We build, run and repair our own inspection robots and pan-tilt heads. For their joints we need a flat brushless torque motor with an open centre, 1,000 a year.

1. From our 24 V three-phase drive: 0.93 N m continuous at 300 rpm, 2.4 N m peak, 566 rpm unloaded, and no more than 60 W continuous input.
2. No play at the output, and the joint must turn by hand when off. We measure the angle and hold the load on our side.
3. At most 110 mm in diameter and 42 mm long, without leads; at most 700 g. Rotor inertia at most 2,200 g cm², since joints reverse quickly.
4. An 18 mm bundle of cables passes through the centre.
5. It carries a 5 kg head in any attitude, with its centre of mass on the axis at the output face, and at the same time 100 N sideways there.
6. Our brackets bolt to either end. Front: eight M2.5 on a 47.5 mm circle, in four pairs 35° wide, with a central opening of 43 mm. Rear: four M3 on 65 mm, with an opening of 56 mm. Screws enter 4 mm. An overlong screw in these holes must not reach a turning part.
7. The driven part is a flat plate at the rear, held by six M3 on 28.5 mm. It must clear the case.
8. IP54, from -10 to 40 °C, bolted to an aluminium bracket.
9. Leads leave at the rim and end in a three-pole MR30 plug. A 20 N tug on them must not reach the winding.
10. We change bearings at our own bench, with hand keys, a small press and hot air.
11. The maker is a precision turning and milling shop with a winding bench. It can take on two dedicated tools at most.

# The design

**What the numbers ask for**

Torque, not power, sets the size: 0.93 N m at 300 rpm is only 29 W. Head and side load act 7.5 mm beyond the rear bearing's middle, so the bearings stay lightly loaded. The harder needs are a large hole in the middle, a still case at both ends, low inertia and a seal that adds little drag.

A small motor with a planetary gear would give the torque easily. It would also bring tooth play and friction, and the cables would need a way through the gear. Direct drive has no teeth to play or rub, but the motor must then make all the torque at its air gap.

**Magnets outside the teeth, inside a still case**

Torque grows with the square of the gap's radius for the same stack and loading. With the rotor inside, teeth and yoke take 12.5 mm of radius outside the gap. Even in a 110 mm case with a 4 mm wall, the gap would lie at about 38.3 mm. With the rotor outside, it lies at 40.75 mm in a case of 98.5 mm. The inner rotor gives (38.3/40.75)² = 88% of the torque. It would need a longer stack as well as the larger case, so it loses.

An open outer rotor would save the wall, but its shell turns, so the brackets could not bolt to both ends. I keep the case still. The rotor runs 0.85 mm inside its wall, which is 4 mm thick.

**Forty-two poles for a thin ring**

The stator has 36 teeth, a stack of 28 sheets of 0.35 mm and a diameter of 81 mm. Forty-two NdFeB magnets, 1.95 mm thick, face it across 0.5 mm. I reckon with 0.039 mWb a pole, still to be measured.

Half of that flux returns each way through the steel ring: 0.0195 mWb over 1.4 x 10 mm is 1.4 T. With 24 poles the ring would need 2.45 mm. That adds about 33 g at a radius of 45 mm, or 660 g cm², and breaks the inertia limit. As designed, the ring gives about 1,010 g cm² and the magnets 31.5 x 4.2² = 556; with the aluminium shaft and carrier the estimate is 1,900.

At 566 rpm the field alternates at 566/60 x 21 = 198 Hz, which 0.35 mm electrical steel suits.

**A winding matched to 24 V**

Each phase has twelve coils of 25 turns, so 300 turns in star. With a winding factor of 0.93, the voltage is 21 x 300 x 0.93 x 0.039 mWb x 1.73 = 0.40 V per rad/s, or 24 rpm/V. That gives about 575 rpm unloaded and 0.39 N m/A.

- Rated: 2.49 A x 0.39 = 0.97 N m, less about 0.04 for iron, balls and grease.
- Peak: 6.51 A x 0.39 = 2.54 N m before losses and saturation.
- Voltage at 300 rpm: 12.5 V, plus 2.49 A x 1.7 ohm = 4.2 V.
- Input: 0.97 N m x 31.4 rad/s, plus 2.49² x 1.7 = 10.5 W of copper loss, is about 41 W with the winding cold.

The 0.5 mm wire carries 12.7 A/mm², which is high. Heat leaves through the glued stator hub, the front plate and the bracket. Nine grooves add nearly a fifth to the ring's outer surface.

**Two bearings around a 22 mm bore**

The output threads decide the rear bearing. M3 on 28.5 mm reaches a radius of 15.75 mm, so it would break out of a 30 mm journal. A 35 mm journal leaves 1.75 mm, hence a 6807. The front needs no output threads and takes a 6806. Their middles are 22 mm apart. With the axis level, head and side load pull with up to 149 N. That gives 149 x 7.5/22 = 51 N at the front and 200 N at the rear.

The front bearing locates the shaft. Its outer ring is pressed in 0.025 mm tight, between a shoulder and a snap ring; a retainer clamps its inner ring. The rear outer ring slides, and a wave spring preloads the pair with 58 N. With the head hanging from the output, 5 kg and the rotor pull about 51 N, which leaves 7 N of preload on the front bearing.

Both bearings have non-contact seals and C4 clearance, because steel rings sit on and in aluminium.

**Three case pieces, split at the leads**

A cup made of plate and wall in one would save a seam and eight screws. But its leads would have to be threaded through a closed hole, and clamping them would take a further piece. I split the case at the lead exit instead. Plate and ring close on the sleeved leads with a gap of 1.8 mm against 2.1 mm, over 4.7 mm of length. A silicone grommet outside this clamp seals them.

The ring's screws sit on an inner flange, under the rotor. A third piece, the rear cover, closes the case after the rotor is in.

**Seals that do not rub**

A lip seal on a shaft this wide would add drag at every reversal. Each shaft opening has a 0.2 mm running gap and a groove packed with grease, with the bearing's seals behind it. O-rings close the rear seam and the way round the rear bearing. Silicone sealant closes the front seam.

**Bar, tube and two tools**

At 1,000 a year the case, retainer and shaft are turned and milled from 6061-T6 bar and tube. Seats that must share an axis are cut in one chucking, except on the shaft, whose rear end is turned in a second one, from a collet. The ribbed ring alone in steel would add 24.6 cm³ x 5.15 = 127 g and break the mass limit. The case and retainer are black anodised; the shaft stays bright.

The two dedicated tools go where they pay: a progressive die for 28,000 laminations a year, and a small mould for the grommet. The rotor ring is turned from S355 tube. Bearings, magnets, springs, O-rings, screws and the plug are bought.

**Building it, and opening it again**

The stack is bonded, coated with epoxy, wound and varnished. All splices are made and tested in the open. The front bearing and snap ring go into the warmed plate, then the stator is glued on its hub. The ribbed ring follows and clamps the leads.

The rotor, with its rear bearing on, is lowered on a guide because the magnets pull hard. Retainer and cover close the motor; the plug is soldered last.

For new bearings, cover and retainer come off with a 1.5 mm key and the rotor is pressed out. The front bearing leaves through the hub once the snap ring is out and the plate is warm.

**Check against the brief**

1. Input: met, 30.5 + 10.5 x 1.63 = 48 W of 60 even with the wire at 180 °C. Torque and speed: not shown. On the reckoned flux, 0.93 N m has nothing in hand at 2.49 A, peak torque only about 4%, and 575 rpm 2%. Warm magnets give less, so turns and current must follow the measured flux, and all are to be tested.
2. Turns by hand: met; there are no gears, and drag is about 0.04 N m. No play: to be tested under load. The bearings are preloaded, but a hanging head leaves only 7 N of it at the front. A spring 12% weak leaves none, so a stronger one must be chosen, with the side load reckoned in. There is no brake, so an unbalanced load drops without power.
3. Size: met, 98.5 x 36.5 mm of 110 x 42. Mass: met by estimate; I budgeted 550 g, and the pieces add up to nearer 615 g of 700. Inertia: met by estimate, 1,900 of 2,200 g cm².
4. Cable way: met, 22 mm for 18.
5. Loads: met by the bearings, with 200 N at the worst one against a static rating of about 3 kN.
6. Brackets: fit met. The bosses are 42 and 52 mm across, in openings of 43 and 56, and all mounting holes are blind. Overlong screws: met at the front, not shown at the rear. The rear holes have a floor of only 0.75 mm. It shears at about 1.2 kN, which a hard-driven M3 can exceed, so the cover must be thicker there. Two further M3 holes on 80.5 mm go through, closed by film; they are no mounting holes, and a screw may enter 5 mm at most. One that enters 6.5 mm hits the rotor, so both must be plugged or left out.
7. Output: met; the shaft end stands 1 mm proud of the boss. A rear bracket and its screw heads have 6 mm of room under a wide plate.
8. IP54: to be tested; the plug itself is not sealed. Heat: to be tested. About 12 W over 0.024 m² at 10 W/m²K means at least 50 K above still air, or 90 °C on a 40 °C day. The front bearing's fit stays tight only up to about 65 °C, where the case sheds only 6 W. The bracket, at either end, must carry away the rest: its size and the winding's temperature have to be worked out with you. Drag at -10 °C: to be measured.
9. Rim exit and plug: met. Tug on the leads: to be tested.
10. Bearings: not met with your bench tools alone. The snap ring also needs a pick, the rotor its guide, and the rear bearing a thin split plate in the 1.5 mm between it and the carrier. Before release these three must be made up as a set that comes with the motors, and tried on a full bearing change, because the magnets pull hard. The lead splices lie under the bonded stator for life, so a damaged lead is spliced outside.
11. Tools: met, two.

Some walls are thin: 0.35 mm between the retainer's counterbores and its bore, 0.5 mm outside the cover screws' threads, where the grooves pass, and 1 mm under part of the rear bearing, beside the shaft's pockets. Their stresses under screws, press fit and load are still to be reckoned.

design.py (build123d, millimetres) builds the pieces and their assembly, and ends with product, the parts list, where each made piece names the folder of its shop programs. Its other words: bodies: what moves as one, the first standing still; joins: how the copies of a body hold; joints: a tree, each at 0 in the pose drawn; flexible: thin and springy; cables: drawn only; order: each copy with the way it comes from, and how far; show: about six seconds of the product at work; stands: false if it is held, hung or bolted down; mounted: what a wall, door or bench holds; set: formed after fitting; in_place: wound, tied or threaded where it sits; yearly: how many are made in a year; spec: the ratings, loads, sizes and flows of such a product; drives: what moves each axis; tools: tool points with their payload. Part 1 of 2:

FILE: design.py
"""Hollow-shaft direct-drive torque motor: 24 V, 36 teeth, 42 poles, outer rotor in a closed case.

Every piece is built about the motor's axis Z. z = 0 is the flat of the front face, +Z points to the rear,
and the leads leave along +X.
"""
import math

from build123d import *


# ---------------------------------------------------------------- outside
CASE_D = 98.5
CASE_R = CASE_D / 2
CASE_H = 28.5  # front flat to rear flat
BORE_D = 22
FRONT_FLAT_D = 85.5
FRONT_BEVEL = 3  # depth
FRONT_BOSS_H, FRONT_BOSS_FOOT_D, FRONT_BOSS_TOP_D = 2, 42, 40.5
FRONT_OPENING_D, REAR_OPENING_D, OPENING_EDGE = 33.4, 35.3, 0.3
FRONT_SEAM = 5
RING_H = 20
REAR_SEAM = FRONT_SEAM + RING_H
GROOVES, GROOVE_PITCH, GROOVE_DEPTH, GROOVE_R, RIB_R = 9, 2, 0.5, 0.5, 0.3  # depth
REAR_FLAT_D = 86
REAR_BEVEL = 1.8
REAR_BOSS_H, REAR_BOSS_FOOT_D, REAR_BOSS_TOP_D = 5, 52, 49.4
REAR_BOSS_Z = CASE_H + REAR_BOSS_H
SHAFT_END_Z = REAR_BOSS_Z + 1
EDGE = 0.2  # broken edges
LEAD_IN = 0.4  # chamfer at each seat and spigot
LEAD_ANGLE = 136.5  # where the leads leave, about the axis
HOLES_ANGLE = -1.5  # the case's hole patterns, from the leads
ROTOR_ANGLE = 22  # where the rotor stands

# ---------------------------------------------------------------- holes: thread, pitch, depth tapped, depth drilled
FRONT_HOLE_PCD, FRONT_HOLE_PAIR = 47.5, 35
FRONT_HOLE = (2.5, 0.45, 5.5, 7)  # host's screws enter 4.5 at most
FRONT_HOLE_ANGLES = [HOLES_ANGLE + 90 * k + side * FRONT_HOLE_PAIR / 2 for k in range(4) for side in (-1, 1)]
COVER_SCREWS, COVER_SCREW_PCD = 8, 94.5
COVER_SEAT_D, COVER_SEAT_Z = 4.3, 26.3  # the seats run out at the rim
SCREW_D, SCREW_CLEAR_D = 2, 2.2  # all screws are M2, set with thread locker at 0.15 N m
COVER_SCREW_L, RETAINER_SCREW_L = 6, 12
SCREW_HEAD_D, SCREW_HEAD_H, SCREW_KEY = 3.8, 2, 1.5
RING_HOLE = (SCREW_D, 0.4, 5.5, 6.5)  # depth
MOUNT_PCD, MOUNT_ANGLES = 65, [HOLES_ANGLE + 45 + 90 * k for k in range(4)]
SPARE_PCD, SPARE_ANGLES = 80.5, [HOLES_ANGLE + 90 + side * 18 for side in (-1, 1)]
MOUNT_HOLE = (3, 0.5, 4.5, 5.25)  # blind, with a flat floor: no screw can reach the rotor
SPARE_THREAD = (3, 0.5)  # these two go through and are no mounting holes; a screw may enter 5
DISC_D, DISC_T, DISC_SEAT_D, DISC_SEAT_H = 6, 0.2, 6.4, 0.5  # clear film that closes each of the two, sunk in the inside
OUTPUT_HOLES, OUTPUT_PCD = 6, 28.5
OUTPUT_HOLE, OUTPUT_MOUTH = (3, 0.5, 6.5, 8), 0.25  # depth
POCKET_PCD, POCKET_W, POCKET_ARC = 29, 4, 17
POCKET_DEPTH = 7
RETAINER_D, RETAINER_BORE_D, RETAINER_PCD, RETAINER_SEAT_D = 33, 22.3, 27, 4
RETAINER_HOLE = (SCREW_D, 0.4, 4.5, 5.5)  # in the shaft's body, behind the journal
DRILL_POINT, FLAT_POINT = 140, 180
MOUTH = 0.1  # countersink at each tapped hole, a side

# ---------------------------------------------------------------- bearings: bore, outside, width, rings' shoulders
FRONT_BEARING = (30, 42, 7, 33.2, 39)  # ISO 15 size 6806, locates the shaft
REAR_BEARING = (35, 47, 7, 38.2, 44)  # ISO 15 size 6807, its outer ring slides
FRONT_BEARING_Z, REAR_BEARING_Z = 1.5, 23.5
FRONT_SHOULDER_Z = FRONT_BEARING_Z + FRONT_BEARING[2]
# Both have clearance C4 (0.023 to 0.041 and 0.028 to 0.046), since steel rings sit on and in aluminium: from -10 to 80 C
# the fits take up to 0.025 of it at the front and 0.028 at the rear. The wave spring takes up the rest
JOURNAL_FIT = 0.01  # k5
FRONT_SEAT_FIT = 0.025  # N7: pressed into the warmed plate, the ring stays tight up to about 65 C
REAR_SEAT_PLAY = 0.01  # H6; an O-ring centres the ring when warm, and keeps it from creeping
FRONT_SEAT_D, REAR_SEAT_D = FRONT_BEARING[1] - FRONT_SEAT_FIT, REAR_BEARING[1] + REAR_SEAT_PLAY
BALLS, BALL_D, SEAL_T, SEAL_GAP = 24, 3.5, 0.5, 0.1
BEARING_RELIEF = 0.5
SNAP_GROOVE_D, SNAP_GROOVE_W, SNAP_T, SNAP_W, SNAP_GAP = 43.2, 1.6, 1.5, 2.3, 25  # snap ring SB 42
WAVE_BORE_D, WAVE_T, WAVES, WAVE_ROOM = 41, 0.45, 4, 1  # 2.2 high when free, 58 N as fitted
WAVE_GAP, WAVE_CLING = 6, 0.1  # it is split and larger than its seat, so that it clings in the cover
WAVE_PRESS = 0.15
REAR_SEAT_Z = REAR_BEARING_Z + REAR_BEARING[2] + WAVE_ROOM

# ---------------------------------------------------------------- inside of the case
RING_BORE_D = 90.5
SPIGOT_PLAY = 0.05  # H7/g7, at both seams
LIP_D, LIP_H = 81.6, 2  # the ring's flange passes over the stator and is centred by the plate's lip
LIP_Z = FRONT_SEAM + LIP_H
RING_SCREWS, RING_SCREW_PCD, RING_SCREW_L = 8, 86, 5  # ISO 14581 M2x5 draw the flange down on the plate
RING_SCREW_SINK_D, RING_SCREW_RIM, RING_SCREW_KEY = 4, 0.3, 1.5
RING_SCREW_Z = LIP_Z - (RING_SCREW_SINK_D - SCREW_HEAD_D) / 2 + RING_SCREW_RIM  # top of the head
RING_SCREW_HEAD_H = RING_SCREW_RIM + (SCREW_HEAD_D - SCREW_D) / 2
PLATE_HOLE = (SCREW_D, 0.4, 3.4, 4)  # blind, with a flat floor
FLOOR_D, FLOOR_Z, FLOOR_R = 79, 2.5, 1.5
HUB_FOOT_D, HUB_BORE_D, HUB_BORE_Z, HUB_PLAY = 59, 51, 11.3, 0.08
COVER_INSIDE_Z = 22.5
HOLLOW_PCD, HOLLOW_W, HOLLOW_ARC, HOLLOW_Z = 68, 16, 50, 26  # the cover is hollow between its mounting holes
HOLLOW_ANGLES = [HOLES_ANGLE + 90 * k for k in (0, 2, 3)]
DOWEL_D, DOWEL_L, DOWEL_Z, DOWEL_ANGLE = 2, 5, 2.2, 180  # ISO 2338 2x5 clocks the ring
DOWEL_DRILL_D, DOWEL_DRILL_Z, DOWEL_REAM_D = 1.9, 1.7, 2.02  # set in retaining compound
DOWEL_R, DOWEL_SLOT_W, DOWEL_SLOT_R = 42.5, 2.1, 42.8

# ---------------------------------------------------------------- seals
CORD_D, GLAND_W, GLAND_H = 1, 1.3, 0.8  # both O-rings are squeezed by 20 % and fill 76 % of their grooves
SPIGOT_GLAND_Z, SEAT_GLAND_Z = 24.15, 26  # middles of the grooves, round the spigot and round the rear bearing
SPIGOT_GLAND_D, SEAT_GLAND_D = RING_BORE_D - 2 * GLAND_H, REAR_BEARING[1] + 2 * GLAND_H
BEAD_D, BEAD_W, BEAD_H = 95.5, 1.5, 0.4  # sealant in the front seam, from one side of the grommet round to the other
GREASE_W, GREASE_H, GREASE_FILM = 0.8, 0.6, 0.02  # a groove in each opening is packed with grease, which closes the running gap of 0.2
FRONT_GREASE_Z, REAR_GREASE_Z = -0.4, 32.35

# ---------------------------------------------------------------- stator
TEETH, TOOTH_ANGLE = 36, -60
STATOR_D, STATOR_BORE_D, YOKE_D = 81, 56, 62
TOOTH_W, TIP_X, SLOT_MOUTH, SLOT_R = 2.8, 39.3, 1.8, 0.3
SHEETS, SHEET_T = 28, 0.35
STACK_Z, STACK_H = 8, SHEETS * SHEET_T
HUB_Z = STACK_Z + 10.3
KEY_D, KEYWAY_D, KEY_R, KEY_ANGLE = 3, 3.2, 28.3, 90  # a half-round key in each sheet
COAT_T, COAT_BORE_D, COAT_D = 0.15, 59.6, 80.6
WIRE_D, WIRE_PITCH, LAYER_TURNS = 0.5, 0.55, (13, 12)  # 300 turns a phase in star give 24 rpm/V and 0.39 N m/A
COIL_X, COIL_BEND_R, COIL_TAIL = 31.6, 0.75, 6.7
COIL_HALF_W, COIL_HALF_H = TOOTH_W / 2 + COAT_T + WIRE_D / 2, 5.7  # the first layer's centre line
COIL_Z = STACK_Z + STACK_H / 2
WINDING = "AabBCcaABbcC" * 3  # teeth with small letters are wound the other way round

# ---------------------------------------------------------------- rotor
POLES, AIR_GAP = 42, 0.5  # the whole rotor has an inertia of about 1900 g cm2
MAGNET_L, MAGNET_ARC, MAGNET_GLUE, MAGNET_LEAD_IN = 10, 7, 0.05, 0.3
MAGNET_Z, MAGNET_STOP_Z = COIL_Z - MAGNET_L / 2, COIL_Z + MAGNET_L / 2
FINGER_H, FINGER_PLAY = 3, 0.15  # 42 fingers on the carrier's skirt set the pole pitch; the play, in degrees, is 0.1 mm
COMB_Z, COMB_SLOT_ARC = MAGNET_STOP_Z - FINGER_H, MAGNET_ARC + FINGER_PLAY
IRON_D, IRON_BORE_D, IRON_FLANGE = 88.8, 86, 1.5
SKIRT_D, SKIRT_FIT, SKIRT_BORE_D, SKIRT_R = 85, 0.09, 82.4, 3  # the ring is pressed on the skirt, both to IT7
CARRIER_D, CARRIER_PLAY = 80.5, 0.1
CARRIER_Z, CARRIER_TOP_Z = 20, 22
COLLAR_Z = CARRIER_TOP_Z - IRON_FLANGE
STAKE_D, STAKE_REACH, STAKE_H = 3, 0.6, 0.8  # notches in the ring's flange; the carrier is staked into them at each spoke
STAKE_R = CARRIER_D / 2 + STAKE_REACH - STAKE_D / 2
DENT_R, DENT_D, DENT_H = 38.8, 2.2, 0.7  # what the staking punch leaves
WINDOW_IN_D, WINDOW_OUT_D, SPOKE_W, WINDOW_R = 46, 74, 10, 3.5
SHAFT_BODY_D, SHAFT_COLLAR_D, SHAFT_NOSE_D = 33, 38, 34.9
PILOT_H, PILOT_PLAY, CLAMP_GAP = 1, 0.06, 0.3  # the gap keeps the retainer's force on the bearing
SHAFT_FRONT_Z = FRONT_BEARING_Z + PILOT_H + CLAMP_GAP
FLUTE_W, FLUTE_STOP = 2.5, 0.2  # the retainer's screws pass pilot and journal in open flutes, so that no thin wall lies under the bearing
FLUTE_Z = FRONT_SHOULDER_Z - FLUTE_STOP
PUTTY_T, PUTTY_H, PUTTY_ARC = 1.2, 1.6, 12  # its place and size differ from rotor to rotor

# ---------------------------------------------------------------- leads
LEAD_D, STRAND_D, LEAD_PITCH = 1.8, 0.9, 2.4  # 20 AWG in silicone
LEAD_YS = (-LEAD_PITCH, LEAD_PITCH, 0)  # phases A, B, C: black, red, white
LEAD_Z = FRONT_SEAM  # plate and ring each have half of the lead exit
SLEEVE_D, SLEEVE_END_X = 2.1, 52
SLEEVE_T = (SLEEVE_D - LEAD_D) / 2
SPLICE_X, SPLICE_L, SPLICE_D, SPLICE_BORE_D = 37, 4, 2, 1.1  # each lead is crimped and soldered to its phase's wire
SLEEVE_TAIL, SLEEVE_NECK = 1.5, 0.4  # the sleeve is shrunk over the splice
JAW_GAP = 1.8  # plate and flange clamp the sleeved leads, 0.3 tight over 4.7 of their length; no splice can pass
NOTCH_W, NOTCH_H, NOTCH_R = 9, 3.4, 1
GROMMET_X, GROMMET_END_X, GROMMET_HOLE_D = 45.5, 48.9, 1.9
GROMMET_FLANGE_W, GROMMET_FLANGE_T = 11, 1.5  # its flange lies in a cross slot, with the jaws behind it
BAND_SQUEEZE = 0.25  # the grommet's sealing band is squeezed by 13 %
STAR_TOOTH, STAR_R = 2, 35.3  # the star point's splice is tied under this coil
STAR_Z = COIL_Z - COIL_HALF_H - WIRE_PITCH - WIRE_D / 2 - SPLICE_D / 2 - SLEEVE_T
TAPE_W, TAPE_T = 1.3, 0.2
PLUG_X, PLUG_L, PLUG_W, PLUG_H, PLUG_PITCH = -130, 12, 11.5, 5.2, 3.5  # MR30


def polar(r, angle):
    return r * math.cos(math.radians(angle)), r * math.sin(math.radians(angle))


def evenly(count, start=0):
    return [start + 360 * k / count for k in range(count)]


def on_circle(d, angles, z):
    return [(*polar(d / 2, a), z) for a in angles]


# ---------------------------------------------------------------- turned outlines (radius, z), each from its free end
LIP_R = (LIP_D - SPIGOT_PLAY) / 2
HUB_R = (STATOR_BORE_D - HUB_PLAY) / 2
PLATE_FACE = [(FRONT_OPENING_D / 2 + OPENING_EDGE, -FRONT_BOSS_H), (FRONT_BOSS_TOP_D / 2, -FRONT_BOSS_H), (FRONT_BOSS_FOOT_D / 2, 0),
              (FRONT_FLAT_D / 2, 0), (CASE_R, FRONT_BEVEL)]
PLATE_BACK = [(HUB_R - LEAD_IN, HUB_Z), (HUB_R, HUB_Z - LEAD_IN), (HUB_R, STACK_Z), (HUB_FOOT_D / 2, STACK_Z), (HUB_FOOT_D / 2, LIP_Z),
              (LIP_R - 0.3, LIP_Z), (LIP_R, LIP_Z - 0.3), (LIP_R, FRONT_SEAM), (CASE_R - EDGE, FRONT_SEAM), (CASE_R, FRONT_SEAM - EDGE)]
PLATE_BORE = [(HUB_BORE_D / 2 + EDGE, HUB_Z), (HUB_BORE_D / 2, HUB_Z - EDGE), (HUB_BORE_D / 2, HUB_BORE_Z),
              (FRONT_SEAT_D / 2 + LEAD_IN, HUB_BORE_Z), (FRONT_SEAT_D / 2, HUB_BORE_Z - LEAD_IN), (FRONT_SEAT_D / 2, FRONT_BEARING_Z),
              (FRONT_BEARING[4] / 2, FRONT_BEARING_Z), (FRONT_BEARING[4] / 2, FRONT_BEARING_Z - BEARING_RELIEF),
              (FRONT_OPENING_D / 2, FRONT_BEARING_Z - BEARING_RELIEF), (FRONT_OPENING_D / 2, OPENING_EDGE - FRONT_BOSS_H)]

RING_OUTSIDE = [(CASE_R - EDGE, REAR_SEAM), (CASE_R, REAR_SEAM - EDGE), (CASE_R, FRONT_SEAM + EDGE), (CASE_R - EDGE, FRONT_SEAM)]
RING_BORE = [(RING_BORE_D / 2 + 0.25, REAR_SEAM), (RING_BORE_D / 2, REAR_SEAM - 0.45), (RING_BORE_D / 2, LIP_Z + EDGE),
             (RING_BORE_D / 2 - EDGE, LIP_Z), (LIP_D / 2, LIP_Z), (LIP_D / 2, FRONT_SEAM + 0.3), (LIP_D / 2 + 0.3, FRONT_SEAM)]
GROOVE_ZS = [FRONT_SEAM + RING_H / 2 + GROOVE_PITCH * (k - (GROOVES - 1) / 2) for k in range(GROOVES)]
GROOVE_SLOPE = math.acos(1 - GROOVE_DEPTH / (GROOVE_R + RIB_R))  # where the round of a rib runs into that of a groove
GROOVE_HALF_W = (GROOVE_R + RIB_R) * math.sin(GROOVE_SLOPE)

SPIGOT_R = (RING_BORE_D - SPIGOT_PLAY) / 2
COVER_FACE = [(REAR_OPENING_D / 2 + OPENING_EDGE, REAR_BOSS_Z), (REAR_BOSS_TOP_D / 2, REAR_BOSS_Z), (REAR_BOSS_FOOT_D / 2, CASE_H),
              (REAR_FLAT_D / 2, CASE_H), (CASE_R, CASE_H - REAR_BEVEL)]
COVER_RIM = [(SPIGOT_R - 0.3, COVER_INSIDE_Z), (SPIGOT_R, COVER_INSIDE_Z + 0.3), (SPIGOT_R, REAR_SEAM), (CASE_R - EDGE, REAR_SEAM),
             (CASE_R, REAR_SEAM + EDGE)]
COVER_BORE = [(REAR_SEAT_D / 2 + LEAD_IN, COVER_INSIDE_Z), (REAR_SEAT_D / 2, COVER_INSIDE_Z + 2 * LEAD_IN), (REAR_SEAT_D / 2, REAR_SEAT_Z),
              (REAR_OPENING_D / 2, REAR_SEAT_Z), (REAR_OPENING_D / 2, REAR_BOSS_Z - OPENING_EDGE)]

FRONT_JOURNAL_R, REAR_JOURNAL_R = (FRONT_BEARING[0] + JOURNAL_FIT) / 2, (REAR_BEARING[0] + JOURNAL_FIT) / 2
CARRIER_R, SKIRT_SEAT_R = (CARRIER_D - CARRIER_PLAY) / 2, (SKIRT_D + SKIRT_FIT) / 2
REAR_JOURNAL_Z = REAR_BEARING_Z + REAR_BEARING[2]
SHAFT_FRONT = [(FRONT_JOURNAL_R - 0.15, SHAFT_FRONT_Z), (FRONT_JOURNAL_R, SHAFT_FRONT_Z + 0.5), (FRONT_JOURNAL_R, FRONT_SHOULDER_Z),
               (SHAFT_BODY_D / 2, FRONT_SHOULDER_Z), (SHAFT_BODY_D / 2, COMB_Z), (SKIRT_SEAT_R - EDGE, COMB_Z),
               (SKIRT_SEAT_R, COMB_Z + EDGE)]
SHAFT_REAR = [(SHAFT_NOSE_D / 2 - EDGE, SHAFT_END_Z), (SHAFT_NOSE_D / 2, SHAFT_END_Z - EDGE), (SHAFT_NOSE_D / 2, REAR_JOURNAL_Z + 0.5),
              (REAR_JOURNAL_R, REAR_JOURNAL_Z), (REAR_JOURNAL_R, REAR_BEARING_Z), (SHAFT_COLLAR_D / 2, REAR_BEARING_Z),
              (SHAFT_COLLAR_D / 2, CARRIER_TOP_Z), (CARRIER_R - EDGE, CARRIER_TOP_Z), (CARRIER_R, CARRIER_TOP_Z - EDGE),
              (CARRIER_R, COLLAR_Z), (SKIRT_SEAT_R - 0.3, COLLAR_Z), (SKIRT_SEAT_R, COLLAR_Z - LEAD_IN)]
SHAFT_BORE = [(BORE_D / 2 + EDGE, SHAFT_FRONT_Z), (BORE_D / 2, SHAFT_FRONT_Z + EDGE), (BORE_D / 2, SHAFT_END_Z - EDGE),
              (BORE_D / 2 + EDGE, SHAFT_END_Z)]

IRON_OUTSIDE = [(IRON_D / 2 - EDGE, MAGNET_Z), (IRON_D / 2, MAGNET_Z + EDGE), (IRON_D / 2, CARRIER_TOP_Z - LEAD_IN),
                (IRON_D / 2 - LEAD_IN, CARRIER_TOP_Z)]
IRON_BORE = [(IRON_BORE_D / 2 + 0.3, MAGNET_Z), (IRON_BORE_D / 2, MAGNET_Z + 0.3), (IRON_BORE_D / 2, MAGNET_STOP_Z),
             (SKIRT_D / 2, MAGNET_STOP_Z + LEAD_IN), (SKIRT_D / 2, COLLAR_Z), (CARRIER_D / 2 + 0.3, COLLAR_Z),
             (CARRIER_D / 2, COLLAR_Z + 0.3), (CARRIER_D / 2, CARRIER_TOP_Z)]

PILOT_R, PILOT_Z = (FRONT_BEARING[0] - PILOT_PLAY) / 2, FRONT_BEARING_Z + PILOT_H
RETAINER_SEAT_Z = SCREW_HEAD_H - FRONT_BOSS_H
RETAINER_OUTSIDE = [(PILOT_R - 0.1, PILOT_Z), (PILOT_R, PILOT_Z - 0.3), (PILOT_R, FRONT_BEARING_Z), (RETAINER_D / 2, FRONT_BEARING_Z),
                    (RETAINER_D / 2, EDGE - FRONT_BOSS_H), (RETAINER_D / 2 - EDGE, -FRONT_BOSS_H)]
RETAINER_BORE = [(RETAINER_BORE_D / 2 + EDGE, PILOT_Z), (RETAINER_BORE_D / 2, PILOT_Z - EDGE), (RETAINER_BORE_D / 2, -FRONT_BOSS_H)]

COVER_SCREW_ANGLES = evenly(COVER_SCREWS, HOLES_ANGLE)
RING_SCREW_ANGLES = evenly(RING_SCREWS, 180 / RING_SCREWS)  # one on each side of the leads' jaws
OUTPUT_ANGLES = evenly(OUTPUT_HOLES)
POCKET_ANGLES = evenly(OUTPUT_HOLES, 180 / OUTPUT_HOLES)  # the windows and the retainer's screws stand here too


# ---------------------------------------------------------------- features that several pieces share
def half_section(points):
    """A closed outline (radius, z), ready to be revolved about Z."""
    with BuildSketch(Plane.XZ) as section:
        with BuildLine():
            Polyline(*points, close=True)
        make_face()
    return section.sketch


def tapped_hole(d, pitch, tapped, drilled, point=DRILL_POINT, mouth=MOUTH):
    """What a blind tapped hole takes away, from z = 0 down."""
    core = (d - pitch) / 2
    tip = core * math.tan(math.radians(90 - point / 2))
    with BuildPart() as hole:
        revolve(half_section([(0, 0), (d / 2 + mouth, 0), (d / 2, -mouth), (d / 2, -tapped), (core, -tapped), (core, -drilled),
                              (0, -drilled - tip)]), Axis.Z)
    return hole.part


def groove(inside_d, outside_d, z, width):
    """What a turned groove takes away; z is its middle."""
    with BuildPart() as cut:
        with BuildSketch(Plane.XY.offset(z)):
            Circle(outside_d / 2)
            Circle(inside_d / 2, mode=Mode.SUBTRACT)
        extrude(amount=width / 2, both=True)
    return cut.part


def open_slots(pcd, angles, width):
    """Slots with a round end on a pitch circle, which run out radially."""
    with BuildSketch() as slots:
        for angle in angles:
            with Locations(polar(pcd / 2 + width, angle)):
                SlotCenterToCenter(2 * width, width, rotation=angle)
    return slots.sketch


def arc_slots(pcd, angles, width, arc):
    """Curved slots along a pitch circle."""
    with BuildSketch() as slots:
        for angle in angles:
            with BuildLine(mode=Mode.PRIVATE):
                middle = CenterArc((0, 0), pcd / 2, angle - arc / 2, arc)
            SlotArc(middle, width)
    return slots.sketch


def lead_exit():
    """The way of the leads through the front seam: the gap between the jaws, then the grommet's cross slot and notch."""
    with BuildPart() as way_out:
        with BuildSketch(Plane.XY.offset(LEAD_Z)):
            with Locations((SPLICE_X, 0)):
                Rectangle(CASE_R - SPLICE_X, NOTCH_W, align=(Align.MIN, Align.CENTER))
        extrude(amount=JAW_GAP / 2, both=True)
        with BuildSketch(Plane.XY.offset(LEAD_Z)):
            with Locations((GROMMET_X, 0)):
                Rectangle(CASE_R - SPLICE_X, NOTCH_W, align=(Align.MIN, Align.CENTER))
            with Locations((GROMMET_X + GROMMET_FLANGE_T / 2, 0)):
                SlotCenterToCenter(GROMMET_FLANGE_W, GROMMET_FLANGE_T, rotation=90)
        extrude(amount=NOTCH_H / 2, both=True)
    return way_out.part


def sector(r_in, r_out, start, end, corner=0):
    """A piece of a ring between two angles."""
    with BuildSketch() as shape:
        with BuildLine():
            CenterArc((0, 0), r_in, start, end - start)
            CenterArc((0, 0), r_out, start, end - start)
            Line(polar(r_in, start), polar(r_out, start))
            Line(polar(r_in, end), polar(r_out, end))
        make_face()
        if corner:
            fillet(shape.vertices(), corner)
    return shape.sketch


def rotor_window():
    """The opening between two spokes of the carrier."""
    with BuildSketch() as shape:
        add(sector(WINDOW_IN_D / 2, WINDOW_OUT_D / 2, *OUTPUT_ANGLES[:2]))
        for angle in OUTPUT_ANGLES[:2]:
            Rectangle(CASE_D, SPOKE_W, rotation=angle, mode=Mode.SUBTRACT)
        fillet(shape.vertices(), WINDOW_R)
    return shape.sketch


def stakes():
    """The notches of the rotor ring, and so the lugs of the carrier that fill them."""
    with BuildPart() as lugs:
        with BuildSketch(Plane.XY.offset(CARRIER_TOP_Z)):
            with PolarLocations(STAKE_R, OUTPUT_HOLES):
                Circle(STAKE_D / 2)
        extrude(amount=-STAKE_H)
    return lugs.part


def slot_corners(inset=0):
    """Corners of the slot that follows the tooth along +X; inset is the thickness of a coat on its walls."""
    half_pitch, flank, mouth = 180 / TEETH, TOOTH_W / 2 + inset, SLOT_MOUTH / 2 - inset
    root, tip = math.sqrt((YOKE_D / 2 + inset) ** 2 - flank ** 2), TIP_X - inset
    c, s = polar(1, half_pitch)
    side = [(x * c + flank * s, flank * c - x * s) for x in (root, tip)]  # seen along the slot's middle line
    side += [((tip - mouth * s) / c, -mouth), (STATOR_D / 2 + 0.4, -mouth)]
    return [(u * c - v * s, u * s + v * c) for u, v in side + [(u, -v) for u, v in reversed(side)]]


def core_slot():
    with BuildSketch() as slot:
        Polygon(*slot_corners(), align=None)
        fillet(slot.vertices().filter_by(lambda v: math.hypot(v.X, v.Y) < STATOR_D / 2), SLOT_R)
    return slot.sketch


def core_bore():
    """The sheet's bore with its key."""
    with BuildSketch() as bore:
        Circle(STATOR_BORE_D / 2)
        with Locations(polar(KEY_R, KEY_ANGLE)):
            Circle(KEY_D / 2, mode=Mode.SUBTRACT)
    return bore.sketch


def core_outline():
    """The stator's sheet: a yoke with 36 T-shaped teeth."""
    with BuildSketch() as core:
        Circle(STATOR_D / 2)
        add(core_bore(), mode=Mode.SUBTRACT)
        with PolarLocations(0, TEETH, TOOTH_ANGLE):
            add(core_slot(), mode=Mode.SUBTRACT)
    return core.sketch


def coil_legs():
    """Where each run of wire lies in the slots (along the tooth, across it, half its length): out in one layer, back in a second."""
    first = [(k * WIRE_PITCH / 2, COIL_HALF_W, COIL_HALF_H) for k in range(2 * LAYER_TURNS[0])]
    second = [(first[-2 - k][0], COIL_HALF_W + WIRE_PITCH, COIL_HALF_H + WIRE_PITCH) for k in range(2 * LAYER_TURNS[1])]
    return [(x, y if k % 2 else -y, h) for k, (x, y, h) in enumerate(first + second)]


def coil_corners():
    """The wire's centre line, from its start to its finish; both tails point to the front."""
    legs = coil_legs()
    corners = [(*legs[0][:2], -COIL_TAIL)]
    for k, (leg, following) in enumerate(zip(legs, legs[1:])):
        z = -following[2] if k % 2 else following[2]
        corners += [(*leg[:2], z), (*following[:2], z)]
    return corners + [(*legs[-1][:2], -COIL_TAIL)]


# ---------------------------------------------------------------- made pieces
def make_front_plate():
    """Mounting face, front bearing seat and the hub that carries the stator."""
    with BuildPart() as plate:
        revolve(half_section(PLATE_FACE + PLATE_BACK[::-1] + PLATE_BORE), Axis.Z)
        # groove of the snap ring
        with Locations((0, 0, FRONT_SHOULDER_Z + SNAP_GROOVE_W / 2)):
            Cylinder(SNAP_GROOVE_D / 2, SNAP_GROOVE_W, mode=Mode.SUBTRACT)
        # grease groove in the opening
        add(groove(BORE_D, FRONT_OPENING_D + 2 * GREASE_H, FRONT_GREASE_Z, GREASE_W), mode=Mode.SUBTRACT)
        # room for the winding's ends and the splices
        with BuildSketch(Plane.XZ) as room:
            with Locations((HUB_FOOT_D / 2, FLOOR_Z)):
                Rectangle((FLOOR_D - HUB_FOOT_D) / 2, STACK_Z, align=Align.MIN)
            fillet(room.vertices().group_by(Axis.Y)[0], FLOOR_R)
        revolve(axis=Axis.Z, mode=Mode.SUBTRACT)
        # groove for the seam's sealant
        add(groove(BEAD_D - BEAD_W, BEAD_D + BEAD_W, FRONT_SEAM, 2 * BEAD_H), mode=Mode.SUBTRACT)
        # lower half of the lead exit, and the gap in the lip above it
        add(lead_exit(), mode=Mode.SUBTRACT)
        with Locations((SPLICE_X, 0, FRONT_SEAM)):
            Box(CASE_R - SPLICE_X, NOTCH_W, STACK_Z, align=(Align.MIN, Align.CENTER, Align.MIN), mode=Mode.SUBTRACT)
        # keyway of the stator
        with BuildSketch(Plane.XY.offset(STACK_Z)):
            with Locations(polar(KEY_R, KEY_ANGLE)):
                Circle(KEYWAY_D / 2)
        extrude(amount=HUB_Z, mode=Mode.SUBTRACT)
        # holes for the ring's screws and its dowel
        with Locations(*on_circle(RING_SCREW_PCD, RING_SCREW_ANGLES, FRONT_SEAM)):
            add(tapped_hole(*PLATE_HOLE, FLAT_POINT), mode=Mode.SUBTRACT)
        for d, z in ((DOWEL_DRILL_D, DOWEL_DRILL_Z), (DOWEL_REAM_D, DOWEL_Z)):
            with Locations((*polar(DOWEL_R, DOWEL_ANGLE), z)):
                Cylinder(d / 2, DOWEL_L, align=(Align.CENTER, Align.CENTER, Align.MIN), mode=Mode.SUBTRACT)
        # eight mounting holes in four pairs
        with Locations(*on_circle(FRONT_HOLE_PCD, FRONT_HOLE_ANGLES, 0)):
            add(tapped_hole(*FRONT_HOLE), rotation=(180, 0, 0), mode=Mode.SUBTRACT)
    return plate.part


def make_ribbed_ring():
    """The wall of the case, with nine cooling grooves; its inner flange is screwed to the plate and clamps the leads."""
    with BuildPart() as ring:
        revolve(half_section(RING_OUTSIDE + RING_BORE[::-1]), Axis.Z)
        flank_r, flank_z = CASE_R - RIB_R * (1 - math.cos(GROOVE_SLOPE)), GROOVE_R * math.sin(GROOVE_SLOPE)
        with BuildSketch(Plane.XZ):
            for z in GROOVE_ZS:
                with BuildLine():
                    ThreePointArc((flank_r, z - flank_z), (CASE_R - GROOVE_DEPTH, z), (flank_r, z + flank_z))
                    for side in (-1, 1):
                        TangentArc((CASE_R, z + side * GROOVE_HALF_W), (flank_r, z + side * flank_z), tangent=(0, -side))
                    Polyline((CASE_R, z - GROOVE_HALF_W), (CASE_R + 1, z), (CASE_R, z + GROOVE_HALF_W))
                make_face()
        revolve(axis=Axis.Z, mode=Mode.SUBTRACT)
        # upper half of the lead exit
        add(lead_exit(), mode=Mode.SUBTRACT)
        # slot for the dowel and countersunk holes in the flange
        with BuildSketch(Plane.XY.offset(FRONT_SEAM)):
            with PolarLocations(DOWEL_SLOT_R - DOWEL_D, 1, DOWEL_ANGLE):
                SlotCenterToCenter(2 * DOWEL_D, DOWEL_SLOT_W)
        extrude(amount=LIP_H, mode=Mode.SUBTRACT)
        with BuildSketch(Plane.XY.offset(FRONT_SEAM)):
            with Locations(*on_circle(RING_SCREW_PCD, RING_SCREW_ANGLES, 0)):
                Circle(SCREW_CLEAR_D / 2)
        extrude(amount=LIP_H, mode=Mode.SUBTRACT)
        with Locations(*on_circle(RING_SCREW_PCD, RING_SCREW_ANGLES, LIP_Z)):
            Cone(0, RING_SCREW_SINK_D / 2, RING_SCREW_SINK_D / 2, align=(Align.CENTER, Align.CENTER, Align.MAX), mode=Mode.SUBTRACT)
        with Locations(*on_circle(COVER_SCREW_PCD, COVER_SCREW_ANGLES, REAR_SEAM)):
            add(tapped_hole(*RING_HOLE), mode=Mode.SUBTRACT)
    return ring.part


def make_rear_cover():
    """Closes the case and holds the rear bearing in its boss."""
    with BuildPart() as cover:
        revolve(half_section(COVER_FACE + COVER_RIM[::-1] + COVER_BORE), Axis.Z)
        # grooves for the two O-rings and the grease
        add(groove(SPIGOT_GLAND_D, CASE_D, SPIGOT_GLAND_Z, GLAND_W), mode=Mode.SUBTRACT)
        add(groove(BORE_D, SEAT_GLAND_D, SEAT_GLAND_Z, GLAND_W), mode=Mode.SUBTRACT)
        add(groove(BORE_D, REAR_OPENING_D + 2 * GREASE_H, REAR_GREASE_Z, GREASE_W), mode=Mode.SUBTRACT)
        # three hollows in the inside, and the seats of the two discs
        with BuildSketch(Plane.XY.offset(COVER_INSIDE_Z)):
            add(arc_slots(HOLLOW_PCD, HOLLOW_ANGLES, HOLLOW_W, HOLLOW_ARC))
        extrude(amount=HOLLOW_Z - COVER_INSIDE_Z, mode=Mode.SUBTRACT)
        with Locations(*on_circle(SPARE_PCD, SPARE_ANGLES, COVER_INSIDE_Z)):
            Cylinder(DISC_SEAT_D / 2, 2 * DISC_SEAT_H, mode=Mode.SUBTRACT)
        # seats in the bevel, and the holes of the eight screws
        with BuildSketch(Plane.XY.offset(COVER_SEAT_Z)):
            add(open_slots(COVER_SCREW_PCD, COVER_SCREW_ANGLES, COVER_SEAT_D))
        extrude(amount=REAR_BOSS_H, mode=Mode.SUBTRACT)
        with Locations(*on_circle(COVER_SCREW_PCD, COVER_SCREW_ANGLES, COVER_SEAT_Z)):
            Hole(SCREW_CLEAR_D / 2)
        # four blind mounting holes, and two that are tapped through
        with Locations(*on_circle(MOUNT_PCD, MOUNT_ANGLES, CASE_H)):
            add(tapped_hole(*MOUNT_HOLE, FLAT_POINT), mode=Mode.SUBTRACT)
        with Locations(*on_circle(SPARE_PCD, SPARE_ANGLES, CASE_H)):
            CounterSinkHole(SPARE_THREAD[0] / 2, SPARE_THREAD[0] / 2 + MOUTH, counter_sink_angle=90)
    return cover.part


def shaft_blank():
    """The output: shaft and rotor carrier in one piece, as it comes off the mill."""
    with BuildPart() as shaft:
        revolve(half_section(SHAFT_FRONT + SHAFT_REAR[::-1] + SHAFT_BORE[::-1]), Axis.Z)
        # room for the stator, inside the skirt
        with BuildSketch(Plane.XZ) as room:
            with Locations((SHAFT_BODY_D / 2, COMB_Z)):
                Rectangle((SKIRT_BORE_D - SHAFT_BODY_D) / 2, CARRIER_Z - COMB_Z, align=Align.MIN)
            fillet(room.vertices().group_by(Axis.Y)[-1], SKIRT_R)
        revolve(axis=Axis.Z, mode=Mode.SUBTRACT)
        # a slot in the skirt for each magnet, which stops on its floor
        with BuildSketch(Plane.XY.offset(COMB_Z)):
            with PolarLocations(0, POLES):
                add(sector(CARRIER_R, IRON_D / 2, -COMB_SLOT_ARC / 2, COMB_SLOT_ARC / 2))
        extrude(amount=FINGER_H, mode=Mode.SUBTRACT)
        # six windows leave six spokes
        with BuildSketch(Plane.XY.offset(CARRIER_Z)):
            with PolarLocations(0, OUTPUT_HOLES):
                add(rotor_window())
        extrude(amount=CARRIER_TOP_Z - CARRIER_Z, mode=Mode.SUBTRACT)
        # pockets and tapped holes of the output face
        with BuildSketch(Plane.XY.offset(SHAFT_END_Z)):
            add(arc_slots(POCKET_PCD, POCKET_ANGLES, POCKET_W, POCKET_ARC))
        extrude(amount=-POCKET_DEPTH, mode=Mode.SUBTRACT)
        with Locations(*on_circle(OUTPUT_PCD, OUTPUT_ANGLES, SHAFT_END_Z)):
            add(tapped_hole(*OUTPUT_HOLE, mouth=OUTPUT_MOUTH), mode=Mode.SUBTRACT)
        # flutes through the journal, and behind it the threads of the retainer's screws
        with BuildSketch(Plane.XY.offset(SHAFT_FRONT_Z)):
            add(open_slots(RETAINER_PCD, POCKET_ANGLES, FLUTE_W))
        extrude(amount=FLUTE_Z - SHAFT_FRONT_Z, mode=Mode.SUBTRACT)
        with Locations(*on_circle(RETAINER_PCD, POCKET_ANGLES, FLUTE_Z)):
            add(tapped_hole(*RETAINER_HOLE), rotation=(180, 0, 0), mode=Mode.SUBTRACT)
    return shaft.part


def make_hollow_shaft():
    """The shaft once its carrier is staked into the rotor ring."""
    with BuildPart() as shaft:
        add(shaft_blank())
        # six lugs and the dents that their metal comes from
        add(stakes())
        with Locations(*on_circle(2 * DENT_R, OUTPUT_ANGLES, CARRIER_TOP_Z)):
            Cone(0, DENT_D / 2, DENT_H, align=(Align.CENTER, Align.CENTER, Align.MAX), mode=Mode.SUBTRACT)
    return shaft.part


def make_rotor_ring():
    """Steel ring that returns the magnets' flux; it is pressed on the carrier's skirt, and its flange is staked."""
    with BuildPart() as ring:
        revolve(half_section(IRON_OUTSIDE + IRON_BORE[::-1]), Axis.Z)
        add(stakes(), mode=Mode.SUBTRACT)
    return ring.part


def make_retainer():
    """Clamps the front bearing's inner ring against the shaft's shoulder."""
    with BuildPart() as retainer:
        revolve(half_section(RETAINER_OUTSIDE + RETAINER_BORE[::-1]), Axis.Z)
        with Locations(*on_circle(RETAINER_PCD, POCKET_ANGLES, RETAINER_SEAT_Z)):
            Cylinder(RETAINER_SEAT_D / 2, SCREW_HEAD_H, align=(Align.CENTER, Align.CENTER, Align.MAX), mode=Mode.SUBTRACT)
            Hole(SCREW_CLEAR_D / 2)
        # flutes through the pilot
        with BuildSketch(Plane.XY.offset(FRONT_BEARING_Z + FLUTE_STOP)):
            add(open_slots(RETAINER_PCD, POCKET_ANGLES, FLUTE_W))
        extrude(amount=PILOT_H, mode=Mode.SUBTRACT)
    return retainer.part


def make_lamination():
    with BuildPart() as sheet:
        extrude(core_outline(), SHEET_T, dir=(0, 0, 1))
    return sheet.part


def make_grommet():
    """Squeezed between plate and ring, it seals round the leads and eases their bend; its flange keeps it from going in or out."""
    with BuildPart() as grommet:
        with BuildSketch(Plane.YZ):
            RectangleRounded(GROMMET_FLANGE_W, NOTCH_H, NOTCH_R)
        extrude(amount=GROMMET_FLANGE_T)
        # the sealing band
        with BuildSketch(Plane.YZ.offset(GROMMET_FLANGE_T)):
            RectangleRounded(NOTCH_W + 2 * BAND_SQUEEZE, NOTCH_H + 2 * BAND_SQUEEZE, 2 * BAND_SQUEEZE)
        extrude(amount=GROMMET_END_X - GROMMET_X - GROMMET_FLANGE_T)
        with BuildSketch(Plane.YZ):
            with Locations(*[(y, 0) for y in LEAD_YS]):
                Circle(GROMMET_HOLE_D / 2)
        extrude(amount=GROMMET_END_X - GROMMET_X, mode=Mode.SUBTRACT)
    return grommet.part


# ---------------------------------------------------------------- bought pieces
def make_core_insulation():
    """Epoxy fused on the slots and end faces of the stack; bore and tooth faces stay bare."""
    with BuildPart() as coat:
        with BuildSketch(Plane.XY.offset(-COAT_T)):
            Circle(COAT_D / 2)
            Circle(COAT_BORE_D / 2, mode=Mode.SUBTRACT)
            with PolarLocations(0, TEETH, TOOTH_ANGLE):
                Polygon(*slot_corners(COAT_T), align=None, mode=Mode.SUBTRACT)
        extrude(amount=STACK_H + 2 * COAT_T)
        extrude(core_outline(), STACK_H, dir=(0, 0, 1), mode=Mode.SUBTRACT)
    return coat.part


def make_coil():
    """25 turns of enamelled wire in two layers, round a tooth that lies along +X."""
    corners = coil_corners()
    with BuildPart() as coil:
        with BuildLine() as path:
            FilletPolyline(*corners, radius=COIL_BEND_R)
        with BuildSketch(Plane(corners[0])):
            Circle(WIRE_D / 2)
        sweep(path=path.wire())
    return coil.part


def make_reversed_coil():
    """The same coil, wound the other way round its tooth."""
    with BuildPart() as coil:
        add(make_coil())
        mirror(about=Plane.XZ, mode=Mode.REPLACE)
    return coil.part


def make_magnet():
    with BuildPart() as magnet:
        extrude(sector(STATOR_D / 2 + AIR_GAP, IRON_BORE_D / 2 - MAGNET_GLUE, -MAGNET_ARC / 2, MAGNET_ARC / 2), MAGNET_L, dir=(0, 0, 1))
        chamfer(magnet.faces().sort_by(Axis.Z)[-1].edges(), MAGNET_LEAD_IN)
    return magnet.part


def make_balancing_putty():
    with BuildPart() as putty:
        extrude(sector(WINDOW_OUT_D / 2 - PUTTY_T, WINDOW_OUT_D / 2, -PUTTY_ARC / 2, PUTTY_ARC / 2), PUTTY_H, dir=(0, 0, 1))
    return putty.part


def make_bearing_inner(bore, outside, width, inner_shoulder, outer_shoulder):
    with BuildPart() as ring:
        with BuildSketch():
            Circle(inner_shoulder / 2)
            Circle(bore / 2, mode=Mode.SUBTRACT)
        extrude(amount=width)
        chamfer(ring.edges().filter_by(GeomType.CIRCLE).group_by(SortBy.RADIUS)[0], 0.3)
        with Locations((0, 0, width / 2)):
            Torus((bore + outside) / 4, BALL_D / 2 + 0.02, mode=Mode.SUBTRACT)
    return ring.part


def make_bearing_outer(bore, outside, width, inner_shoulder, outer_shoulder):
    """The outer ring, with the balls and the two seals, whose lips run clear of the inner ring."""
    with BuildPart() as ring:
        with BuildSketch():
            Circle(outside / 2)
            Circle(outer_shoulder / 2, mode=Mode.SUBTRACT)
        extrude(amount=width)
        chamfer(ring.edges().filter_by(GeomType.CIRCLE).group_by(SortBy.RADIUS)[-1], 0.3)
        with BuildSketch(Plane.XY.offset(SEAL_T), Plane.XY.offset(width - 2 * SEAL_T)):
            Circle(outer_shoulder / 2)
            Circle(inner_shoulder / 2 + SEAL_GAP, mode=Mode.SUBTRACT)
        extrude(amount=SEAL_T)
        with Locations(*on_circle((bore + outside) / 2, evenly(BALLS), width / 2)):
            Sphere(BALL_D / 2)
    return ring.part


def make_snap_ring():
    with BuildPart() as ring:
        extrude(sector(SNAP_GROOVE_D / 2 - SNAP_W, SNAP_GROOVE_D / 2, SNAP_GAP / 2, 360 - SNAP_GAP / 2), SNAP_T, dir=(0, 0, 1))
    return ring.part


def make_wave_spring():
    rise = WAVE_ROOM + 2 * WAVE_PRESS - WAVE_T
    angles = [WAVE_GAP / 2 + (360 - WAVE_GAP) * k / (12 * WAVES) for k in range(12 * WAVES + 1)]
    with BuildPart() as spring:
        with BuildLine(mode=Mode.PRIVATE):
            rims = [Spline(*[(*polar(d / 2, a), rise / 2 * (1 - math.cos(math.radians(WAVES * a)))) for a in angles])
                    for d in (WAVE_BORE_D, REAR_SEAT_D + WAVE_CLING)]
        add(Solid.extrude(Face.make_surface_from_curves(*(rim.edge() for rim in rims)), (0, 0, WAVE_T)))
    return spring.part


def make_o_ring(bore):
    with BuildPart() as ring:
        Torus((bore + CORD_D) / 2, CORD_D / 2)
    return ring.part


def make_grease(opening_d, running_d):
    """The collar of grease in an opening's groove; the turning part shears it in a thin film."""
    return groove(running_d + 2 * GREASE_FILM, opening_d + 2 * GREASE_H, 0, GREASE_W)


def make_seam_sealant():
    with BuildPart() as bead:
        with BuildSketch():
            Circle((BEAD_D + BEAD_W) / 2)
            Circle((BEAD_D - BEAD_W) / 2, mode=Mode.SUBTRACT)
            Rectangle(CASE_R, NOTCH_W + 2 * BAND_SQUEEZE, align=(Align.MIN, Align.CENTER), mode=Mode.SUBTRACT)
            Rectangle(GROMMET_X + GROMMET_FLANGE_T, GROMMET_FLANGE_W, align=(Align.MIN, Align.CENTER), mode=Mode.SUBTRACT)
        extrude(amount=-BEAD_H)
    return bead.part


def make_screw(length):
    with BuildPart() as screw:
        revolve(half_section([(0, -length), (SCREW_D / 2 - 0.25, -length), (SCREW_D / 2, 0.25 - length), (SCREW_D / 2, 0), (SCREW_HEAD_D / 2, 0),
                              (SCREW_HEAD_D / 2, SCREW_HEAD_H - EDGE), (SCREW_HEAD_D / 2 - EDGE, SCREW_HEAD_H), (0, SCREW_HEAD_H)]), Axis.Z)
        with BuildSketch(Plane.XY.offset(SCREW_HEAD_H)):
            RegularPolygon(SCREW_KEY / 2, 6, major_radius=False)
        extrude(amount=-1.1, mode=Mode.SUBTRACT)
    return screw.part


def make_ring_screw():
    with BuildPart() as screw:
        revolve(half_section([(0, -RING_SCREW_L), (SCREW_D / 2 - 0.25, -RING_SCREW_L), (SCREW_D / 2, 0.25 - RING_SCREW_L), (SCREW_D / 2, -RING_SCREW_HEAD_H),
                              (SCREW_HEAD_D / 2, -RING_SCREW_RIM), (SCREW_HEAD_D / 2, 0), (0, 0)]), Axis.Z)
        with BuildSketch():
            RegularPolygon(RING_SCREW_KEY / 2, 6, major_radius=False)
        extrude(amount=-0.6, mode=Mode.SUBTRACT)
    return screw.part


def make_dowel():
    with BuildPart() as dowel:
        Cylinder(DOWEL_D / 2, DOWEL_L, align=(Align.CENTER, Align.CENTER, Align.MIN))
        chamfer(dowel.edges().filter_by(GeomType.CIRCLE), EDGE)
    return dowel.part


def make_splice():
    with BuildPart() as splice:
        with BuildSketch(Plane.YZ):
            Circle(SPLICE_D / 2)
            Circle(SPLICE_BORE_D / 2, mode=Mode.SUBTRACT)
        extrude(amount=SPLICE_L / 2, both=True)
    return splice.part


def shrunk_sleeve(far_end):
    """Heat-shrink sleeve about X, as shrunk over wire and splice; far_end lists x and radius of its bore beyond the splice."""
    bore = [(-SPLICE_L / 2 - SLEEVE_TAIL, SPLICE_BORE_D / 2), (-SPLICE_L / 2, SPLICE_D / 2), (SPLICE_L / 2, SPLICE_D / 2), *far_end]
    with BuildPart() as sleeve:
        with BuildSketch():
            with BuildLine():
                Polyline(*bore, *[(x, r + SLEEVE_T) for x, r in reversed(bore)], close=True)
            make_face()
        revolve(axis=Axis.X)
    return sleeve.part


def make_sleeve():
    return shrunk_sleeve([(SPLICE_L / 2 + SLEEVE_NECK, LEAD_D / 2), (SLEEVE_END_X - SPLICE_X, LEAD_D / 2)])


def make_star_sleeve():
    return shrunk_sleeve([(SPLICE_L / 2 + SLEEVE_TAIL, SPLICE_BORE_D / 2)])


def make_lacing_tape():
    inner, outer = COIL_X, COIL_X + LAYER_TURNS[0] * WIRE_PITCH
    top, corner, bottom = COIL_Z - COIL_HALF_H + WIRE_D / 2, STAR_Z + SPLICE_D / 2 + SLEEVE_T, STAR_Z - SPLICE_D / 2 - SLEEVE_T
    with BuildPart() as tape:
        with BuildSketch(Plane.XZ):
            inside = Polygon((inner, top), (inner, corner), (STAR_R - SPLICE_D / 4, bottom), (STAR_R + SPLICE_D / 4, bottom), (outer, corner),
                             (outer, top), align=None)
            offset(amount=TAPE_T)
            add(inside, mode=Mode.SUBTRACT)
        extrude(amount=TAPE_W / 2, both=True)
    return tape.part


def make_sealing_disc():
    with BuildPart() as disc:
        Cylinder(DISC_D / 2, DISC_T, align=(Align.CENTER, Align.CENTER, Align.MAX))
    return disc.part

def make_plug():
    """Three-pole MR30 plug; the leads enter at x = 0, and its one rounded side keys it."""
    with BuildPart() as plug:
        with BuildSketch(Plane.YZ) as body:
            Rectangle(PLUG_W, PLUG_H)
            fillet(body.vertices().group_by(Axis.X)[0], 2)
        extrude(amount=-PLUG_L)
        with BuildSketch(Plane.YZ.offset(-PLUG_L)):
            add(body.sketch_local)
            offset(amount=-0.7)
            with GridLocations(PLUG_PITCH, 0, 3, 1):
                Circle(1, mode=Mode.SUBTRACT)
        extrude(amount=PLUG_L / 2, mode=Mode.SUBTRACT)
    return plug.part


# ---------------------------------------------------------------- places: the motor stands on its rim, front face toward -y
AXLE = Location((0, 0, CASE_R), (-90, 0, 0))
CASE = AXLE * Rot(0, 0, LEAD_ANGLE)
ROTOR = AXLE * Rot(0, 0, ROTOR_ANGLE)
TOOTH_PLACES = [Rot(0, 0, a) for a in evenly(TEETH, TOOTH_ANGLE)]
COIL_PLACES = [tooth * Pos(COIL_X, 0, COIL_Z) for tooth in TOOTH_PLACES]
LEAD_PLACES = [Pos(SPLICE_X, y, LEAD_Z) for y in LEAD_YS]
STAR_PLACE = TOOTH_PLACES[STAR_TOOTH] * Pos(STAR_R, 0, STAR_Z) * Rot(0, 0, 90)

if __name__ == "__main__":
    lamination, coil, reversed_coil, magnet = make_lamination(), make_coil(), make_reversed_coil(), make_magnet()
    cover_screw, retainer_screw, ring_screw = make_screw(COVER_SCREW_L), make_screw(RETAINER_SCREW_L), make_ring_screw()
    splice, sleeve, disc = make_splice(), make_sleeve(), make_sealing_disc()
    assembly = Compound(children=[
        CASE * make_front_plate(),  # Front plate-1
        CASE * make_ribbed_ring(),  # Ribbed ring-1
        *[CASE * Pos(p) * ring_screw for p in on_circle(RING_SCREW_PCD, RING_SCREW_ANGLES, RING_SCREW_Z)],  # Ring screw
        CASE * Pos(0, 0, FRONT_SEAM) * make_seam_sealant(),  # Seam sealant-1
        CASE * make_rear_cover(),  # Rear cover-1
        CASE * Pos(0, 0, SPIGOT_GLAND_Z) * make_o_ring(SPIGOT_GLAND_D),  # Cover O-ring-1
        CASE * Pos(0, 0, SEAT_GLAND_Z) * make_o_ring(REAR_BEARING[1]),  # Bearing O-ring-1
        CASE * Pos(0, 0, FRONT_GREASE_Z) * make_grease(FRONT_OPENING_D, RETAINER_D),  # Front grease-1
        CASE * Pos(0, 0, REAR_GREASE_Z) * make_grease(REAR_OPENING_D, SHAFT_NOSE_D),  # Rear grease-1
        *[CASE * Pos(p) * disc for p in on_circle(SPARE_PCD, SPARE_ANGLES, COVER_INSIDE_Z + DISC_SEAT_H)],  # Sealing disc
        *[CASE * Pos(p) * cover_screw for p in on_circle(COVER_SCREW_PCD, COVER_SCREW_ANGLES, COVER_SEAT_Z)],  # Cover screw
        CASE * Pos(*polar(DOWEL_R, DOWEL_ANGLE), DOWEL_Z) * make_dowel(),  # Dowel-1
        *[CASE * Pos(0, 0, STACK_Z + k * SHEET_T) * lamination for k in range(SHEETS)],  # Stator lamination
        CASE * Pos(0, 0, STACK_Z) * make_core_insulation(),  # Core insulation-1
        *[CASE * place * coil for place, letter in zip(COIL_PLACES, WINDING) if letter.isupper()],  # Stator coil
        *[CASE * place * reversed_coil for place, letter in zip(COIL_PLACES, WINDING) if letter.islower()],  # Reversed coil
        *[CASE * place * splice for place in (*LEAD_PLACES, STAR_PLACE)],  # Splice
        CASE * STAR_PLACE * make_star_sleeve(),  # Star sleeve-1
        CASE * TOOTH_PLACES[STAR_TOOTH] * make_lacing_tape(),  # Lacing tape-1
        CASE * Pos(GROMMET_X, 0, LEAD_Z) * make_grommet(),  # Lead grommet-1
        *[CASE * place * sleeve for place in LEAD_PLACES],  # Lead sleeve
        Pos(PLUG_X, LEAD_Z, PLUG_H / 2) * make_plug(),  # Phase plug-1
        CASE * Pos(0, 0, FRONT_BEARING_Z) * make_bearing_outer(*FRONT_BEARING),  # Front bearing outer ring-1
        ROTOR * Pos(0, 0, FRONT_BEARING_Z) * make_bearing_inner(*FRONT_BEARING),  # Front bearing inner ring-1
        CASE * Pos(0, 0, FRONT_SHOULDER_Z) * make_snap_ring(),  # Snap ring-1
        CASE * Pos(0, 0, REAR_BEARING_Z) * make_bearing_outer(*REAR_BEARING),  # Rear bearing outer ring-1
        ROTOR * Pos(0, 0, REAR_BEARING_Z) * make_bearing_inner(*REAR_BEARING),  # Rear bearing inner ring-1
        CASE * Pos(0, 0, REAR_JOURNAL_Z - WAVE_PRESS) * make_wave_spring(),  # Wave spring-1
        ROTOR * make_hollow_shaft(),  # Hollow shaft-1
        ROTOR * make_rotor_ring(),  # Rotor ring-1
        *[ROTOR * Rot(0, 0, a) * Pos(0, 0, MAGNET_Z) * magnet for a in evenly(POLES)[0::2]],  # North magnet
        *[ROTOR * Rot(0, 0, a) * Pos(0, 0, MAGNET_Z) * magnet for a in evenly(POLES)[1::2]],  # South magnet
        ROTOR * Rot(0, 0, POCKET_ANGLES[0]) * Pos(0, 0, CARRIER_Z + EDGE) * make_balancing_putty(),  # Balancing putty-1
        ROTOR * make_retainer(),  # Retainer-1
        *[ROTOR * Pos(p) * Rot(180, 0, 0) * retainer_screw for p in on_circle(RETAINER_PCD, POCKET_ANGLES, RETAINER_SEAT_Z)],  # Retainer screw
    ])


# ---------------------------------------------------------------- wiring
def way(point, direction):
    """A cable's point and direction, given about the motor's axis."""
    at, ahead = ((CASE * Pos(p)).position for p in (Vector(point), Vector(point) + Vector(direction)))
    return ["case", [round(v, 2) for v in at], [round(v, 3) for v in (ahead - at).normalized()]]


def tail(tooth, end):
    """The wire comes to every coil at the START of its inner layer, and leaves it at the FINISH of the outer one."""
    x, y, z = coil_corners()[end]
    return (COIL_PLACES[tooth] * Pos(x, y if WINDING[tooth].isupper() else -y, z)).position


def bearing_of(point):
    return math.degrees(math.atan2(point.Y, point.X))


PHASE_TEETH = [[k for k, letter in enumerate(WINDING) if letter.upper() == phase] for phase in "ABC"]
LANE_R, LANE_ZS, LANE_TURN = 30.5, (4.6, 4, 3.4), 7  # each phase's run along the hub, and the degrees that a wire takes to turn into it
START, FINISH = 0, -1
UP, DOWN, OUT = (0, 0, 1), (0, 0, -1), (1, 0, 0)


def lane(phase, first, last):
    """Points along a phase's lane, between the bearings at which the wire comes and leaves."""
    span = (last - first) % 360 - 2 * LANE_TURN
    angles = [first + LANE_TURN + span * share for share in ((0, 0.5, 1) if span > LANE_TURN else (0.5,))]
    return [way((*polar(LANE_R, a), LANE_ZS[phase]), (*polar(1, a + 90), 0)) for a in angles]


def into_splice(phase, end, place, aside=(0, 0)):
    """From a coil's end along the lane, and through the sleeve's tail into a splice."""
    mouth, middle = ((place * Pos(x, *aside)).position for x in (-SPLICE_L / 2 - SLEEVE_TAIL, 0))
    leaves = bearing_of((place * Pos(-SPLICE_L - SLEEVE_TAIL, 0, 0)).position)
    return [way(end, DOWN), *lane(phase, bearing_of(end), leaves), way(mouth, middle - mouth), way(middle, middle - mouth)]


def phase_wire(phase):
    """One phase's wire outside its coils: from its lead's splice, from tooth to tooth, and on to the star point."""
    teeth = PHASE_TEETH[phase]
    runs = [into_splice(phase, tail(teeth[0], START), LEAD_PLACES[phase]),
            into_splice(phase, tail(teeth[-1], FINISH), STAR_PLACE, polar((SPLICE_BORE_D - WIRE_D) / 2, 120 * phase))]
    for one, other in zip(teeth, teeth[1:]):
        a, b = tail(one, FINISH), tail(other, START)
        if other == one + 1:
            between = [way(((a.X + b.X) / 2, (a.Y + b.Y) / 2, LANE_ZS[0] - 0.2), b - a)]
        else:
            between = lane(phase, bearing_of(a), bearing_of(b))
        runs.append([way(a, DOWN), *between, way(b, UP)])
    return [{"d": WIRE_D, "finish": "copper", "through": run} for run in runs]


def phase_lead(phase, colour, pin, sag):
    """A silicone lead from its splice, through jaws and grommet, down to its pin of the plug; sag lists x, height and slope."""
    inside = [way((x, LEAD_YS[phase], LEAD_Z), OUT) for x in (SPLICE_X + SPLICE_L / 2, GROMMET_X, SLEEVE_END_X)]
    side = pin * PLUG_PITCH
    outside = [["case", [x, LEAD_Z + side * k / len(sag), z], [-1, 0, -slope]] for k, (x, z, slope) in enumerate(sag)]
    return {"d": LEAD_D, "finish": colour, "through": inside + outside + [["case", [PLUG_X, LEAD_Z + side, PLUG_H / 2], [-1, 0, 0]]]}


def stripped_end(y):
    """The tinned end of a lead, in its splice."""
    return {"d": STRAND_D, "finish": "nickel", "through": [way((x, y, LEAD_Z), OUT) for x in (SPLICE_X, SPLICE_X + SPLICE_L / 2)]}


def copies(name, count):
    return [f"{name}-{k + 1}" for k in range(count)]


SHEET_COPIES = copies("Stator lamination", SHEETS)
COIL_COPIES = copies("Stator coil", TEETH // 2) + copies("Reversed coil", TEETH // 2)
STAR_COIL = f"Reversed coil-{sum(map(str.islower, WINDING[:STAR_TOOTH + 1]))}"
*SPLICE_COPIES, STAR_SPLICE = copies("Splice", len(LEAD_YS) + 1)
MAGNET_COPIES = copies("North magnet", POLES // 2) + copies("South magnet", POLES // 2)
SLEEVE_COPIES, DISC_COPIES = copies("Lead sleeve", len(LEAD_YS)), copies("Sealing disc", len(SPARE_ANGLES))
